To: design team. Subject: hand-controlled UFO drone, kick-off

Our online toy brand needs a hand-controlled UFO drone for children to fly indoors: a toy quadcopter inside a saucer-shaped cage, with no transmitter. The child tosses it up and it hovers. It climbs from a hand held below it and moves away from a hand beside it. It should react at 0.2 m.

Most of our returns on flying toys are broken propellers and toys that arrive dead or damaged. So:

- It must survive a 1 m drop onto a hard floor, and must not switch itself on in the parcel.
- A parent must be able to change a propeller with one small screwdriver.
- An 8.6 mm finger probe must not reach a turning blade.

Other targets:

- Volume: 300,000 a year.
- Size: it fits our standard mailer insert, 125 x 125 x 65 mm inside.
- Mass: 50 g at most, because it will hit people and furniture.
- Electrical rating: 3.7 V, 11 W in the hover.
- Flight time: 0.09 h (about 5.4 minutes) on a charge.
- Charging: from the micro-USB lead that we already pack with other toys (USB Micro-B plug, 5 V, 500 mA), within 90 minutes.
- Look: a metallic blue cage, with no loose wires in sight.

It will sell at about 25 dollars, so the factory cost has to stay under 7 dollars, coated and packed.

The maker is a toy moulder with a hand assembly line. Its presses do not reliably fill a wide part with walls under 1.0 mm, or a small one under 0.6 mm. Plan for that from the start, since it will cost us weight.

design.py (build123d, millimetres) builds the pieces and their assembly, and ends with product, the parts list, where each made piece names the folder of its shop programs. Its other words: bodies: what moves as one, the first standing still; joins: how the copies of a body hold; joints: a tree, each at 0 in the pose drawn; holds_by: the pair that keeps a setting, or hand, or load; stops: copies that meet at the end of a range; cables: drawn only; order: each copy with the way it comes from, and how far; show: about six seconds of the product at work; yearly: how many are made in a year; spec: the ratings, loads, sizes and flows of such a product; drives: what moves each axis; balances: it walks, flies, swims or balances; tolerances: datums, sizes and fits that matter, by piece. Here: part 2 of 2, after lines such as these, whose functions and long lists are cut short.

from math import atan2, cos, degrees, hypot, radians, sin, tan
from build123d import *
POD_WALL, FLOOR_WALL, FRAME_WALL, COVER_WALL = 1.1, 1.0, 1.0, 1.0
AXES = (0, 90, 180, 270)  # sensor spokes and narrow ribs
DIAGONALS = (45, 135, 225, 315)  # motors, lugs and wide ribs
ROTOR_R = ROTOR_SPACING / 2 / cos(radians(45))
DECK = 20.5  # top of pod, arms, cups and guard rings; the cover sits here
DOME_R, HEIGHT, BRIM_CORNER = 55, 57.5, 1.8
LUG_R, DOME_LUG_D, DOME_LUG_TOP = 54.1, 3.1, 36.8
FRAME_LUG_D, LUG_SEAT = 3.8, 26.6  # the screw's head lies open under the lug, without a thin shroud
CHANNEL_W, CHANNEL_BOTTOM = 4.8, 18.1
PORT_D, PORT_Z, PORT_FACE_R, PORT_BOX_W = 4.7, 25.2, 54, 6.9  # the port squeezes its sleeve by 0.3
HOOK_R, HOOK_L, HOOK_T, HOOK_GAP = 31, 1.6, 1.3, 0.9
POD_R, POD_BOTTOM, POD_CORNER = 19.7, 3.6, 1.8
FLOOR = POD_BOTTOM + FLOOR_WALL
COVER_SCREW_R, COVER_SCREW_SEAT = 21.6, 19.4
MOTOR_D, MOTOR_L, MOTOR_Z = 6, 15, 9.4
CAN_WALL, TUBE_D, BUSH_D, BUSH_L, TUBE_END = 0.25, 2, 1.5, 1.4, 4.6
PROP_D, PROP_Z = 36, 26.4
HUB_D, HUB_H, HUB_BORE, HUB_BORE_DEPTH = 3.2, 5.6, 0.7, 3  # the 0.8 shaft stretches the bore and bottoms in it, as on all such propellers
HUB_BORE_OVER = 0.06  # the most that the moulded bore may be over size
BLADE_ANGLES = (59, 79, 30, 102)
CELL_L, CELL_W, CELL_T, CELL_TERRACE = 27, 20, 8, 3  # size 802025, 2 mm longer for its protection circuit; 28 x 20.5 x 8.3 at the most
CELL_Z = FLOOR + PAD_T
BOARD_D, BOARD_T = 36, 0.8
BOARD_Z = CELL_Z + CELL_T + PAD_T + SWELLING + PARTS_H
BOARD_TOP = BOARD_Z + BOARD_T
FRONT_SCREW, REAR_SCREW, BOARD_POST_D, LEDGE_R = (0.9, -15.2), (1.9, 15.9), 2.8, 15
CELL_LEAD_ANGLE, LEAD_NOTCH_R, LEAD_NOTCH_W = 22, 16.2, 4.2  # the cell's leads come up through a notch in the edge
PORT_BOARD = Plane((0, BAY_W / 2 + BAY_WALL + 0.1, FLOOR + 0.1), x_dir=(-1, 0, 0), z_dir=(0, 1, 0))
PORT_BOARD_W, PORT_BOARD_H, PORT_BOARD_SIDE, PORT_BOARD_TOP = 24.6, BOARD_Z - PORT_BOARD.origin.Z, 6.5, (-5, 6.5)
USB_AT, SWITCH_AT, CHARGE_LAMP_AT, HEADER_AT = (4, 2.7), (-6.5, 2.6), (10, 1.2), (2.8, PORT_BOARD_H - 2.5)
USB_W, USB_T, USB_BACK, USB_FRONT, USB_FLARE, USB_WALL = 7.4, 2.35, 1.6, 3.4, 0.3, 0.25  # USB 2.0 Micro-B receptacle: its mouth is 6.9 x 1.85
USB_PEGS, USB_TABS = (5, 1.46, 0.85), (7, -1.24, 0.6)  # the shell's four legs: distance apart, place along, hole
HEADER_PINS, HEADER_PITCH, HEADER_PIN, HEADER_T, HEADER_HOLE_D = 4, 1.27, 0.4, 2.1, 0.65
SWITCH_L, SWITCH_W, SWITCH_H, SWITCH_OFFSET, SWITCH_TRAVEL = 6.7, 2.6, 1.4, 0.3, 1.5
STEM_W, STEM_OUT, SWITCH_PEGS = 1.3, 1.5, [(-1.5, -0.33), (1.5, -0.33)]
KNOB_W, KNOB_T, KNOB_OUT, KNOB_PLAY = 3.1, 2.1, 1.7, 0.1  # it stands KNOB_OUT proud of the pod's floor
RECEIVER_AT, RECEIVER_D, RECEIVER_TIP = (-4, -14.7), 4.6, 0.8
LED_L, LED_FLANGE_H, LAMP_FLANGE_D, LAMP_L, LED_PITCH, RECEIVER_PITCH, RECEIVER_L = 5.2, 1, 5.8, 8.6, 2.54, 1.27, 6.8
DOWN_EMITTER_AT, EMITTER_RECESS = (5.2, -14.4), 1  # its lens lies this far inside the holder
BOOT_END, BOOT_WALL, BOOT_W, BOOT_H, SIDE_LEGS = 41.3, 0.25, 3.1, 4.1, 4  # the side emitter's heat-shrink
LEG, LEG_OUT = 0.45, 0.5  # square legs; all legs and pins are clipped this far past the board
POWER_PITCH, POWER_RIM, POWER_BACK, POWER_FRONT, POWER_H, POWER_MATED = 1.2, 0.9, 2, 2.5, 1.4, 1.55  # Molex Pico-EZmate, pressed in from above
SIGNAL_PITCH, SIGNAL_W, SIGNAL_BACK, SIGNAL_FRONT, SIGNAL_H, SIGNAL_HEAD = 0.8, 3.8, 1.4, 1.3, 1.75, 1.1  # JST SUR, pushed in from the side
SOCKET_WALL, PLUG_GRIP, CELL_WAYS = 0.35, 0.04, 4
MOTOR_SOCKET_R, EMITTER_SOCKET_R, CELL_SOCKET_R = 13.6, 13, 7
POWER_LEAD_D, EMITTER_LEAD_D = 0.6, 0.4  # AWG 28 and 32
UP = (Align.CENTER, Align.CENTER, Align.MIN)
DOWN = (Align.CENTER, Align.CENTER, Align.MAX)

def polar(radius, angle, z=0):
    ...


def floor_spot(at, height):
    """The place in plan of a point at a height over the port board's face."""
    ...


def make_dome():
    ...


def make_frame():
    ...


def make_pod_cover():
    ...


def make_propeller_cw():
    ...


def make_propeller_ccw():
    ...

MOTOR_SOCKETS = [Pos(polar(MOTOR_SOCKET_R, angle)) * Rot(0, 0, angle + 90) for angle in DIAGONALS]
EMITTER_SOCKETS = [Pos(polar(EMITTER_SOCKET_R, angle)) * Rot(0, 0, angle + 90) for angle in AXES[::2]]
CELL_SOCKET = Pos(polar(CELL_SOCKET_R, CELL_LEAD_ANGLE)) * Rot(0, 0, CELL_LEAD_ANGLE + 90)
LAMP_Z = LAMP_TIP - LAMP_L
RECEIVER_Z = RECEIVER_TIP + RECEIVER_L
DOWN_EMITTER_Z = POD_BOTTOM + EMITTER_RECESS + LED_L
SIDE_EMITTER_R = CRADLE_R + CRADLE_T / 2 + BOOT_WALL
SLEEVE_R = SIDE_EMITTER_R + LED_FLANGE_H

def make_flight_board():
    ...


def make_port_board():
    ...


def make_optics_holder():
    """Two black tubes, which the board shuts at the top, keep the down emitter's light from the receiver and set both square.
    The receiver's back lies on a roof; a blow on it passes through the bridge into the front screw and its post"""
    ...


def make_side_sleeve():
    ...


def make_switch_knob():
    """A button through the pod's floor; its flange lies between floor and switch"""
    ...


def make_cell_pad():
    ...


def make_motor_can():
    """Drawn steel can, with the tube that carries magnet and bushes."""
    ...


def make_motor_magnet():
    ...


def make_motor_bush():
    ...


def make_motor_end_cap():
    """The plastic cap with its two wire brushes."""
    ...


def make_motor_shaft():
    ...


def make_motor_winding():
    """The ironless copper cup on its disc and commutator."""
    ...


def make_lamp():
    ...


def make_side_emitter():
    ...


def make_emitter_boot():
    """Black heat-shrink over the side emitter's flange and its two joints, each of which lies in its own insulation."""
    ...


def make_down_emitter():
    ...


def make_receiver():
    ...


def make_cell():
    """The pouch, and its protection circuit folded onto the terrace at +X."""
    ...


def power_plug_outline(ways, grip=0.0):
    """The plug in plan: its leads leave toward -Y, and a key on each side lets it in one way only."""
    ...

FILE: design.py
def make_power_socket(ways):
    pocket = power_plug_outline(ways)
    with BuildPart() as socket:
        with Locations((0, POWER_BACK)):
            Box(POWER_PITCH * ways + 2 * POWER_RIM, POWER_BACK + POWER_FRONT, POWER_H, align=(Align.CENTER, Align.MAX, Align.MIN))
        with BuildSketch(Plane.XY.offset(SOCKET_WALL)):
            add(pocket)
        extrude(amount=POWER_H, mode=Mode.SUBTRACT)
        with GridLocations(POWER_PITCH, 0, ways, 1):
            Box(0.3, 1.2, POWER_H - 0.3, align=UP)
    return socket.part


def make_power_plug(ways):
    outline = power_plug_outline(ways, PLUG_GRIP)
    with BuildPart() as plug:
        with BuildSketch(Plane.XY.offset(SOCKET_WALL)):
            add(outline)
        extrude(amount=POWER_MATED - SOCKET_WALL)
        with GridLocations(POWER_PITCH, 0, ways, 1):
            Box(0.3, 1.2, POWER_H - 0.2, align=UP, mode=Mode.SUBTRACT)
    return plug.part


def make_emitter_plug(grip=PLUG_GRIP):
    """It goes in toward +Y; the rib on top is its key."""
    nose, behind = SIGNAL_BACK - 2 * SOCKET_WALL, (Align.CENTER, Align.MAX, Align.MIN)
    with BuildPart() as plug:
        with Locations((0, nose, SOCKET_WALL)):
            Box(SIGNAL_W - 1 + grip, nose + SIGNAL_FRONT + SIGNAL_HEAD, SIGNAL_H - 2 * SOCKET_WALL, align=behind)
            Box(SIGNAL_PITCH, nose + SIGNAL_FRONT + SIGNAL_HEAD, SIGNAL_H - 1.5 * SOCKET_WALL, align=behind)
    return plug.part


def make_emitter_socket():
    plug = make_emitter_plug(0)
    with BuildPart() as socket:
        with Locations((0, SIGNAL_BACK)):
            Box(SIGNAL_W, SIGNAL_BACK + SIGNAL_FRONT, SIGNAL_H, align=(Align.CENTER, Align.MAX, Align.MIN))
        add(plug, mode=Mode.SUBTRACT)
    return socket.part


def usb_legs(pair):
    return [(side * pair[0] / 2, pair[1]) for side in (-1, 1)]


def make_charge_socket():
    """USB Micro-B: a shell with a flared mouth toward -Y, its tongue, and four legs through the board."""
    with BuildSketch() as shell:
        Rectangle(USB_W, USB_T)
        chamfer(shell.vertices().group_by(Axis.Y)[0], 0.85)
    with BuildSketch() as mouth:
        add(shell.sketch)
        offset(amount=-USB_WALL, kind=Kind.INTERSECTION)
    front = Plane((0, -USB_FRONT, USB_T / 2), x_dir=(1, 0, 0), z_dir=(0, -1, 0))
    with BuildPart() as socket:
        with BuildSketch(front):
            add(shell.sketch)
        extrude(amount=-USB_FRONT - USB_BACK)
        with BuildSketch(front):
            RectangleRounded(USB_W + 2 * USB_FLARE, USB_T + 2 * USB_FLARE, 0.5)
        extrude(amount=-USB_FLARE)
        with BuildSketch(front):
            add(mouth.sketch)
        extrude(amount=-3.8, mode=Mode.SUBTRACT)
        with BuildSketch(front.offset(-1.1)):
            with Locations((0, 0.35)):
                Rectangle(5, 0.6)
        extrude(amount=-2.7)
        with Locations(*usb_legs(USB_PEGS), *usb_legs(USB_TABS)):
            with Locations((0, 0, USB_T / 2)):
                Box(USB_WALL, 0.7, USB_T / 2 + BOARD_T - 0.1, align=DOWN)
    return socket.part


def make_board_header():
    """Right-angle pin header: down through the port board, and along +Y through the flight board."""
    reach = PORT_BOARD_H - HEADER_AT[1]
    with BuildPart() as header:
        with Locations((0, reach)):
            Box(HEADER_PINS * HEADER_PITCH, 1, HEADER_T, align=(Align.CENTER, Align.MAX, Align.MIN))
        with GridLocations(HEADER_PITCH, 0, HEADER_PINS, 1):
            with Locations((0, -HEADER_PIN / 2, (HEADER_T + HEADER_PIN) / 2)):
                for length, height in ((HEADER_PIN, (HEADER_T + HEADER_PIN) / 2 + BOARD_T + LEG_OUT), (HEADER_PIN / 2 + reach + BOARD_T + LEG_OUT, HEADER_PIN)):
                    Box(HEADER_PIN, length, height, align=(Align.CENTER, Align.MIN, Align.MAX))
    return header.part


def slider(play):
    """The switch's carrier and stem, which points to -Y; with play, the room that they travel in."""
    travel = SWITCH_TRAVEL * bool(play)
    with BuildPart() as part:
        with Locations((0, -SWITCH_OFFSET, SWITCH_H / 2)):
            Box(3 + travel, SWITCH_W - 0.8 + 2 * play, SWITCH_H - 0.6 + 2 * play)
            Box(STEM_W + travel + 2 * play, SWITCH_W / 2 + STEM_OUT, SWITCH_H - 0.6 + 2 * play, align=(Align.CENTER, Align.MAX, Align.CENTER))
    return part.part


def make_switch_body():
    with BuildPart() as body:
        with Locations((0, -SWITCH_OFFSET)):
            Box(SWITCH_L, SWITCH_W, SWITCH_H, align=UP)
        add(slider(0.03), mode=Mode.SUBTRACT)
        with Locations(*SWITCH_PEGS):
            Cylinder(0.375, 0.5, align=DOWN)
    return body.part


def make_switch_slider():
    return slider(0)


def make_screw(length):
    """Pan head, thread-forming, 1.4 mm."""
    with BuildPart() as screw:
        with BuildSketch(Plane.XZ) as side:
            Polygon((0, -length), (0.15, -length), (0.7, 1.1 - length), (0.7, 0), (1.35, 0), (1.35, 1.15), (0, 1.15), align=None)
            fillet(side.vertices().group_by(Axis.Y)[-1].sort_by(Axis.X)[-1], 0.5)
        revolve(axis=Axis.Z)
        with BuildSketch(Plane.XY.offset(1.15)):
            Rectangle(1.5, 0.35)
            Rectangle(0.35, 1.5)
        extrude(amount=-0.7, mode=Mode.SUBTRACT)
    return screw.part


if __name__ == "__main__":
    motors = [Pos(polar(ROTOR_R, angle, MOTOR_Z)) for angle in DIAGONALS]
    hubs = [Pos(polar(ROTOR_R, angle, PROP_Z)) * Rot(0, 0, blade) for angle, blade in zip(DIAGONALS, BLADE_ANGLES)]
    ports = [Rot(0, 0, angle) * Plane((0, 0, PORT_Z), x_dir=(0, 0, 1), z_dir=(1, 0, 0)).location for angle in AXES[::2]]
    on_board, on_port_board, head_down = Pos(0, 0, BOARD_TOP), PORT_BOARD.offset(BOARD_T).location, Rot(180, 0, 0)
    switched_off = (SWITCH_AT[0] + SWITCH_TRAVEL / 2, SWITCH_AT[1])
    can, magnet, bush, end_cap = make_motor_can(), make_motor_magnet(), make_motor_bush(), make_motor_end_cap()
    shaft, winding, cw, ccw = make_motor_shaft(), make_motor_winding(), make_propeller_cw(), make_propeller_ccw()
    sleeve, emitter, boot = make_side_sleeve(), make_side_emitter(), make_emitter_boot()
    motor_socket, motor_plug, emitter_socket, emitter_plug = make_power_socket(2), make_power_plug(2), make_emitter_socket(), make_emitter_plug()
    pad, short_screw, long_screw = make_cell_pad(), make_screw(4), make_screw(8)
    assembly = Compound(children=[
        Location() * make_frame(),  # Frame-1
        Location() * make_dome(),  # Dome-1
        Location() * make_pod_cover(),  # Pod cover-1
        *[place * cw for place in hubs[::2]],  # Propeller CW
        *[place * ccw for place in hubs[1::2]],  # Propeller CCW
        *[place * can for place in motors],  # Motor can
        *[place * Pos(0, 0, TUBE_END) * magnet for place in motors],  # Motor magnet
        *[place * Pos(0, 0, z) * bush for place in motors for z in (TUBE_END, MOTOR_L - BUSH_L)],  # Motor bush
        *[place * end_cap for place in motors],  # Motor end cap
        *[place * shaft for place in motors],  # Motor shaft
        *[place * winding for place in motors],  # Motor winding
        *[Pos(-CELL_TERRACE / 2, 0, z) * pad for z in (FLOOR, CELL_Z + CELL_T)],  # Cell pad
        Pos(0, 0, CELL_Z) * make_cell(),  # Cell-1
        Pos(0, 0, BOARD_Z) * make_flight_board(),  # Flight board-1
        Pos(0, 0, LAMP_Z) * make_lamp(),  # Lamp-1
        Location() * make_optics_holder(),  # Optics holder-1
        Pos(*RECEIVER_AT, RECEIVER_Z) * head_down * make_receiver(),  # Infrared receiver-1
        Pos(*DOWN_EMITTER_AT, DOWN_EMITTER_Z) * head_down * make_down_emitter(),  # Down emitter-1
        *[place * Pos(0, 0, SIDE_EMITTER_R) * emitter for place in ports],  # Side emitter
        *[place * Pos(0, 0, SIDE_EMITTER_R) * boot for place in ports],  # Emitter boot
        *[place * Pos(0, 0, SLEEVE_R) * sleeve for place in ports],  # Side sleeve
        *[on_board * place * motor_socket for place in MOTOR_SOCKETS],  # Lead socket
        *[on_board * place * motor_plug for place in MOTOR_SOCKETS],  # Lead plug
        *[on_board * place * emitter_socket for place in EMITTER_SOCKETS],  # Emitter socket
        *[on_board * place * emitter_plug for place in EMITTER_SOCKETS],  # Emitter plug
        on_board * CELL_SOCKET * make_power_socket(CELL_WAYS),  # Cell socket-1
        on_board * CELL_SOCKET * make_power_plug(CELL_WAYS),  # Cell plug-1
        PORT_BOARD.location * make_port_board(),  # Port board-1
        on_port_board * Pos(HEADER_AT) * make_board_header(),  # Board header-1
        on_port_board * Pos(USB_AT) * make_charge_socket(),  # Charging socket-1
        on_port_board * Pos(SWITCH_AT) * make_switch_body(),  # Switch body-1
        on_port_board * Pos(switched_off) * make_switch_slider(),  # Switch slider-1
        Pos(floor_spot(switched_off, KNOB_PLAY)) * make_switch_knob(),  # Switch knob-1
        on_board * Pos(FRONT_SCREW) * long_screw,  # Holder screw-1
        on_board * Pos(REAR_SCREW) * short_screw,  # Pod screw-1
        *[Pos(polar(COVER_SCREW_R, angle, COVER_SCREW_SEAT)) * head_down * short_screw for angle in AXES[1::2]],  # Pod screw
        *[Pos(polar(LUG_R, angle, LUG_SEAT)) * head_down * long_screw for angle in DIAGONALS],  # Rim screw
    ])


# ---------------------------------------------------------------- leads and product

def lead(diameter, colour, angle, points):
    """A wire through points (radius, offset to the side, z, degrees that it climbs toward the centre), in the upright plane at that angle."""
    c, s = cos(radians(angle)), sin(radians(angle))
    through = [["frame", [r * c - side * s, r * s + side * c, z], [-c * cos(radians(climb)), -s * cos(radians(climb)), sin(radians(climb))]] for r, side, z, climb in points]
    return {"d": diameter, "finish": f"{colour} plastic", "through": through}


BEND = 3 * POWER_LEAD_D + 0.05
POWER_LEAD_Z = BOARD_TOP + (SOCKET_WALL + POWER_MATED) / 2


def motor_lead(angle, side, colour):
    """Out of the end cap, up the duct, and along the arm into the plug, with a bow of slack."""
    duct, pin = ROTOR_R - 3.75, side * POWER_PITCH / 2
    return lead(POWER_LEAD_D, colour, angle, [
        (duct + 2 * BEND, side * 0.6, MOTOR_Z, -90), (duct + BEND, side * 0.4, MOTOR_Z - BEND, 0), (duct, side * 0.35, MOTOR_Z, 90), (duct, side * 0.35, DECK - 2.5, 90),
        (duct - 2.5, side * 0.5, DECK + 0.3, 12), (POD_R + 2.5, pin, DECK + 0.6, 0), (MOTOR_SOCKET_R + POWER_FRONT, pin, POWER_LEAD_Z, 0)])


def emitter_lead(angle, side, colour):
    """Out of the boot, down into the spoke's channel, under the hook and into the plug."""
    low, leg, lane = CHANNEL_BOTTOM + FRAME_WALL + EMITTER_LEAD_D, PORT_Z + side * LED_PITCH / 2, 0.35 + side * 0.3
    return lead(EMITTER_LEAD_D, colour, angle, [
        (SIDE_EMITTER_R - SIDE_LEGS, 0, leg, 0), (BOOT_END, 0, leg, 0), (HOOK_R + 2, lane, low, 0), (COVER_SCREW_R + 1, lane, low, 0),
        (POD_R - POD_WALL, side * SIGNAL_PITCH / 2, low, 0), (EMITTER_SOCKET_R + SIGNAL_FRONT + SIGNAL_HEAD, side * SIGNAL_PITCH / 2, BOARD_TOP + SIGNAL_H / 2, 0)])


def cell_lead(way, colour):
    """Up from the protection circuit, through the board's notch, and in a bow back to the plug."""
    side, notch = way - (CELL_WAYS - 1) / 2, LEAD_NOTCH_R + 1
    lane = side * (POWER_LEAD_D + 0.2)
    return lead(POWER_LEAD_D, colour, CELL_LEAD_ANGLE, [
        ((CELL_L - CELL_TERRACE) / 2 + 1, lane, CELL_Z + CELL_T / 2 + 1, 90), (notch, lane, BOARD_Z, 90), (notch, lane, BOARD_TOP + 1, 90),
        (notch - BEND, lane, BOARD_TOP + 1 + BEND, 0), (CELL_SOCKET_R + POWER_FRONT, side * POWER_PITCH, POWER_LEAD_Z, 0)])


def copies(name, count):
    return [f"{name}-{n}" for n in range(1, count + 1)]


def motor_parts(n):
    return [f"Motor {part}-{n}" for part in ("can", "magnet", "end cap", "shaft", "winding")] + [f"Motor bush-{2 * n - 1}", f"Motor bush-{2 * n}"]


BLUE = "#1c7df2 paint"
MOTOR = "coreless brushed DC motor 0615, 3.7 V 65000 rpm free, 0.9 ohm, 1.3 A"  # two of each hand, told apart by their leads' colours
SLIDE_SWITCH = "slide switch SPDT MSK-12C02 with detent"
EMITTER = "infrared LED T-1, 940 nm, 1.3 V 35 mA, 0.05 W"
WIRED_EMITTER = EMITTER + ", pre-wired, both leads in a thin blue sleeve"
PROPELLERS = ["Propeller CW-1", "Propeller CCW-1", "Propeller CW-2", "Propeller CCW-2"]
LEAD_COLOURS = [("red", "blue"), ("white", "black")] * 2  # plus on pin 1, minus on pin 2: a clockwise motor, an anticlockwise one
ROTORS = range(1, 5)
TURNS = 7
FROM_ABOVE, FROM_BELOW, FROM_BEHIND = {"from": [0, 0, 1], "travel": 40}, {"from": [0, 0, -1], "travel": 35}, {"from": [0, 1, 0], "travel": 10}
SOCKETS = [*copies("Lead socket", 4), *copies("Emitter socket", 2), "Cell socket-1"]

product = {
    "name": "Hand-controlled caged UFO drone (toy quadcopter)",
    "yearly": 300000,
    "pieces": {
        "Frame": {"folder": "frame", "material": "ABS", "finish": BLUE},
        "Dome": {"folder": "dome", "material": "ABS", "finish": BLUE},
        "Pod cover": {"folder": "pod_cover", "material": "ABS", "finish": BLUE},
        "Propeller CW": {"folder": "propeller_cw", "material": "PA6", "finish": "black plastic"},
        "Propeller CCW": {"folder": "propeller_ccw", "material": "PA6", "finish": "black plastic"},
        "Switch knob": {"folder": "switch_knob", "material": "PP", "finish": "black plastic"},
        "Optics holder": {"folder": "optics_holder", "material": "PP", "finish": "black plastic"},
        "Flight board": {"folder": "flight_board", "material": "FR4", "finish": "green plastic"},
        "Port board": {"folder": "port_board", "material": "FR4", "finish": "green plastic"},
        "Cell pad": {"folder": "cell_pad", "material": "foam", "finish": "black foam"},
        "Side sleeve": {"folder": "side_sleeve", "material": "silicone", "finish": "black rubber"},
        "Motor can": {"bought": MOTOR, "material": "steel", "finish": "nickel", "grams": 0.62},
        "Motor magnet": {"bought": MOTOR, "material": "neodymium", "finish": "blackened steel", "grams": 0.73},
        "Motor bush": {"bought": MOTOR, "material": "sintered bronze", "finish": "bronze", "grams": 0.01},
        "Motor end cap": {"bought": MOTOR, "material": "PA6", "finish": "white plastic", "grams": 0.05},
        "Motor shaft": {"bought": MOTOR, "material": "stainless steel 420", "finish": "stainless steel", "grams": 0.07},
        "Motor winding": {"bought": MOTOR, "material": "copper", "finish": "copper", "grams": 0.31},
        "Cell": {"bought": "lithium polymer battery 802025, 1S 3.7 V 0.3 Ah 25C with protection circuit", "finish": "aluminium", "grams": 8},
        "Lamp": {"bought": "blue-white LED lamp, T-1 3/4, 3 V 20 mA, 0.06 W", "material": "epoxy", "finish": "clear", "grams": 0.3},
        "Side emitter": {"bought": WIRED_EMITTER, "material": "epoxy", "finish": "clear", "grams": 0.1},
        "Emitter boot": {"bought": WIRED_EMITTER, "material": "PVC", "finish": "black plastic", "grams": 0.04},
        "Down emitter": {"bought": EMITTER, "material": "epoxy", "finish": "clear", "grams": 0.1},
        "Infrared receiver": {"bought": "infrared receiver 38 kHz, round case, 3 V", "material": "epoxy", "finish": "black plastic", "grams": 0.2},
        "Lead socket": {"bought": "Molex Pico-EZmate header 78171-0002, 3 A", "material": "PA6", "finish": "white plastic", "grams": 0.04},
        "Lead plug": {"bought": "Molex Pico-EZmate plug 78172-0002, 3 A", "material": "PA6", "finish": "black plastic", "grams": 0.03},
        "Cell socket": {"bought": "Molex Pico-EZmate header 78171-0004, two contacts to each pole, 5 A", "material": "PA6", "finish": "white plastic", "grams": 0.06},
        "Cell plug": {"bought": "Molex Pico-EZmate plug 78172-0004, two contacts to each pole, 5 A", "material": "PA6", "finish": "black plastic", "grams": 0.05},
        "Emitter socket": {"bought": "JST SUR header SM02B-SURS-TF, 0.5 A", "material": "PA6", "finish": "white plastic", "grams": 0.02},
        "Emitter plug": {"bought": "JST SUR plug 02SUR-32S, 0.5 A", "material": "PA6", "finish": "white plastic", "grams": 0.01},
        "Charging socket": {"bought": "micro-USB socket, Molex 105017-0001, 5 V 1.8 A", "material": "stainless steel 304", "finish": "nickel", "grams": 0.25},
        "Board header": {"bought": "right-angle pin header 1 x 4, 1.27 mm, 1 A", "material": "PA6", "finish": "black plastic", "grams": 0.04},
        "Switch body": {"bought": SLIDE_SWITCH, "material": "steel", "finish": "nickel", "grams": 0.08},
        "Switch slider": {"bought": SLIDE_SWITCH, "material": "PA6", "finish": "black plastic", "grams": 0.01},
        "Pod screw": {"bought": "TAPPING 1.4x4"},
        "Holder screw": {"bought": "TAPPING 1.4x8", "finish": "blackened steel"},
        "Rim screw": {"bought": "TAPPING 1.4x8", "finish": "blackened steel"},
    },
    "tolerances": {name: {"features": [{"at": [0, 0, HUB_BORE_DEPTH / 2], "size": [0, HUB_BORE_OVER]}]} for name in ("Propeller CW", "Propeller CCW")},
    # The knob's notch rides loose on the stem, and floor and switch keep it there; it counts with the slider
    "bodies": {"frame": ["Frame-1"], "slider": ["Switch slider-1", "Switch knob-1"],
               **{f"rotor {n}": [f"Motor shaft-{n}", f"Motor winding-{n}", PROPELLERS[n - 1]] for n in ROTORS}},
    "joins": [*[[f"Motor can-{n}", "Frame-1", "press"] for n in ROTORS],  # on three crush ribs, between the cup's shoulder and the cover's cap
              *[[PROPELLERS[n - 1], f"Motor shaft-{n}", "press"] for n in ROTORS],
              *[[f"Side sleeve-{n}", other, "press"] for n in (1, 2) for other in ("Frame-1", f"Side emitter-{n}")],
              *[[part, other, how] for part in ("Infrared receiver-1", "Down emitter-1") for other, how in (("Optics holder-1", "press"), ("Flight board-1", "solder"))],
              ["Cell pad-1", "Frame-1", "glue"], ["Cell-1", "Cell pad-1", "glue"], ["Cell pad-2", "Cell-1", "glue"],  # the pads are foam tape
              *[[part, "Flight board-1", "solder"] for part in ("Lamp-1", "Board header-1", *SOCKETS)],
              *[[part, "Port board-1", "solder"] for part in ("Board header-1", "Charging socket-1", "Switch body-1")],
              *[[socket.replace("socket", "plug"), socket, "press"] for socket in SOCKETS]],
    "joints": [*[{"name": f"rotor {n}", "type": "hinge", "on": "frame", "moves": f"rotor {n}", "at": polar(ROTOR_R, angle, MOTOR_Z + MOTOR_L), "axis": [0, 0, (-1) ** n]}
                 for n, angle in zip(ROTORS, DIAGONALS)],
               {"name": "power", "type": "slide", "on": "frame", "moves": "slider", "at": (*floor_spot(SWITCH_AT, SWITCH_H / 2), PORT_BOARD.origin.Z + SWITCH_AT[1]),
                "axis": [1, 0, 0], "range": [0, SWITCH_TRAVEL], "holds_by": ["Switch body-1", "Switch slider-1"]}],
    "stops": [{"joint": "power", "at": at, "between": ["Switch slider-1", "Switch body-1"]} for at in (0, SWITCH_TRAVEL)],
    # Each rotor in free air, at full throttle, with 0.11 ohm in the cell's path and 0.1 ohm in its own: 18.8 gf at 39,800 rpm and 1.35 A on a full cell,
    # 16.9 gf at 37,700 rpm and 1.2 A at half charge, 15.3 gf at 35,900 rpm when the lamp begins to blink (3.6 V). With a fifth lost to the cage, the four
    # lift 1.4, 1.3 and 1.15 times the 42.6 g as drawn; U1 holds each motor to 1.2 A, which brings the first down to 1.3.
    # The hover takes 13.3 gf at 33,400 rpm and 1 A; the peak torque takes 2.9 A.
    "drives": [{"joint": f"rotor {n}", "by": [f"Motor can-{n}", f"Motor winding-{n}"], "rated": 0.00065, "peak": 0.0015, "speed": 38000 * 6, "brake": False} for n in ROTORS],
    "balances": True,
    # CELL  3.7 V, 0.3 Ah, 7.5 A at most, cut off by its protection circuit: four leads and a plug in J8, red (plus) on pins 1 and 2, black on 3 and 4.
    # VUSB  5 V, 0.28 A: from a standard micro-USB lead in the port board's socket, through the board header to the charger U5, which fills CELL to 4.2 V.
    #   The red lamp beside the socket is lit by U5 until the cell is full, also with the switch off.
    # VBAT  3.7 V, 3.3 A in the hover, 4.9 A at full throttle: from CELL through Q8, which the slide switch turns on; off, it cuts the drives.
    # +3V0  3.0 V, 30 mA: from VBAT through U3, for the controller U1, the inertial sensor U2 and the receiver.
    # Motors 1 to 4, held by U1 to 1.2 A each at full throttle: VBAT, electronic cut-offs F1 to F4, sockets J1 to J4, a lead pair in each arm, low-side MOSFETs Q1 to Q4 with flyback diodes.
    #   A jammed motor takes 3 A from the sagging cell. U1 sees its back EMF fail and stops all four; without U1, its cut-off opens after 0.2 s above 2 A, until the toy is switched off.
    # Side emitters, 35 mA pulses: VBAT, Q5 and Q6, the sockets at D8 and D9, a lead pair in each of the two spokes on X. The two ports on Y are empty,
    #   and the body's spin sweeps both beams all round.
    # Down emitter (Q7) and receiver (an interrupt input of U1) sit in the optics holder; the lamp (an output of U1) blinks when the cell is low.
    # U1 is programmed through four test pads; its flight program is no part of this design
    "cables": [*[motor_lead(angle, side, colour) for angle, colours in zip(DIAGONALS, LEAD_COLOURS) for side, colour in zip((-1, 1), colours)],
               *[emitter_lead(angle, side, "blue") for angle in AXES[::2] for side in (1, -1)],  # each pair lies in one thin blue sleeve, drawn as two blue leads
               *[cell_lead(way, colour) for way, colour in enumerate(("red", "red", "black", "black"))]],
    "order": [
        {"put": ["Frame-1"]},
        *[{"put": motor_parts(n), **FROM_ABOVE} for n in ROTORS],
        *[step for n, angle in ((1, 0), (2, 180)) for step in (  # each goes in from outside, leads first, until its flange stops on the cradle
            {"group": f"side sensor {n}", "steps": [{"put": [f"Side emitter-{n}", f"Emitter boot-{n}"]}, {"put": [f"Side sleeve-{n}"], "from": polar(1, angle), "travel": 10}]},
            {"put": [f"@side sensor {n}"], "from": polar(1, angle), "travel": 20})],
        {"put": ["Cell pad-1"], **FROM_ABOVE},
        {"put": ["Cell-1"], **FROM_ABOVE},
        {"put": ["Cell pad-2"], **FROM_ABOVE},
        {"put": ["Switch knob-1"], **FROM_ABOVE},
        {"group": "optics", "steps": [{"put": ["Optics holder-1"]}, {"put": ["Infrared receiver-1"], **FROM_BELOW}, {"put": ["Down emitter-1"], **FROM_ABOVE}]},
        {"group": "ports", "steps": [
            {"put": ["Port board-1"]},
            {"put": ["Switch body-1", "Switch slider-1"], **FROM_BEHIND},
            {"put": ["Charging socket-1", "Board header-1"], **FROM_BEHIND}]},
        {"group": "electronics", "steps": [
            {"put": ["Flight board-1"]},
            {"put": [*SOCKETS, "Lamp-1"], **FROM_ABOVE},
            {"put": ["@optics"], **FROM_BELOW},
            {"put": ["@ports"], **FROM_BELOW}]},
        {"put": ["@electronics"], **FROM_ABOVE},  # the cell's leads lie over the pod's edge, in line with the board's notch
        {"put": ["Holder screw-1", "Pod screw-1"], **FROM_ABOVE},
        *[{"put": [f"Emitter plug-{n}"], "path": [polar(2.2, angle), [0, 0, 30]]} for n, angle in ((1, 0), (2, 180))],
        {"put": copies("Lead plug", 4), **FROM_ABOVE},
        {"put": ["Cell plug-1"], **FROM_ABOVE},
        {"put": ["Pod cover-1"], **FROM_ABOVE},
        {"put": ["Pod screw-2", "Pod screw-3"], **FROM_BELOW},
        {"put": PROPELLERS, **FROM_ABOVE},
        {"put": ["Dome-1"], **FROM_ABOVE},
        {"put": copies("Rim screw", 4), **FROM_BELOW}],
    "show": [{"move": {"power": SWITCH_TRAVEL}, "seconds": 0.5},
             {"light": True, "seconds": 0.5},
             {"move": {f"rotor {n}": 360 for n in ROTORS}, "seconds": 1},
             {"move": {f"rotor {n}": 360 * TURNS for n in ROTORS}, "seconds": 2, "steady": True},
             {"move": {f"rotor {n}": 360 * (2 * TURNS + n % 2) for n in ROTORS}, "seconds": 2, "steady": True}],
    "spec": {"size": [2 * DOME_R, 2 * DOME_R, HEIGHT], "grams": 42.6, "volts": 3.7, "watts": 11, "run_hours": 0.09, "use": "toy, indoor", "drop_mm": 1000},
}
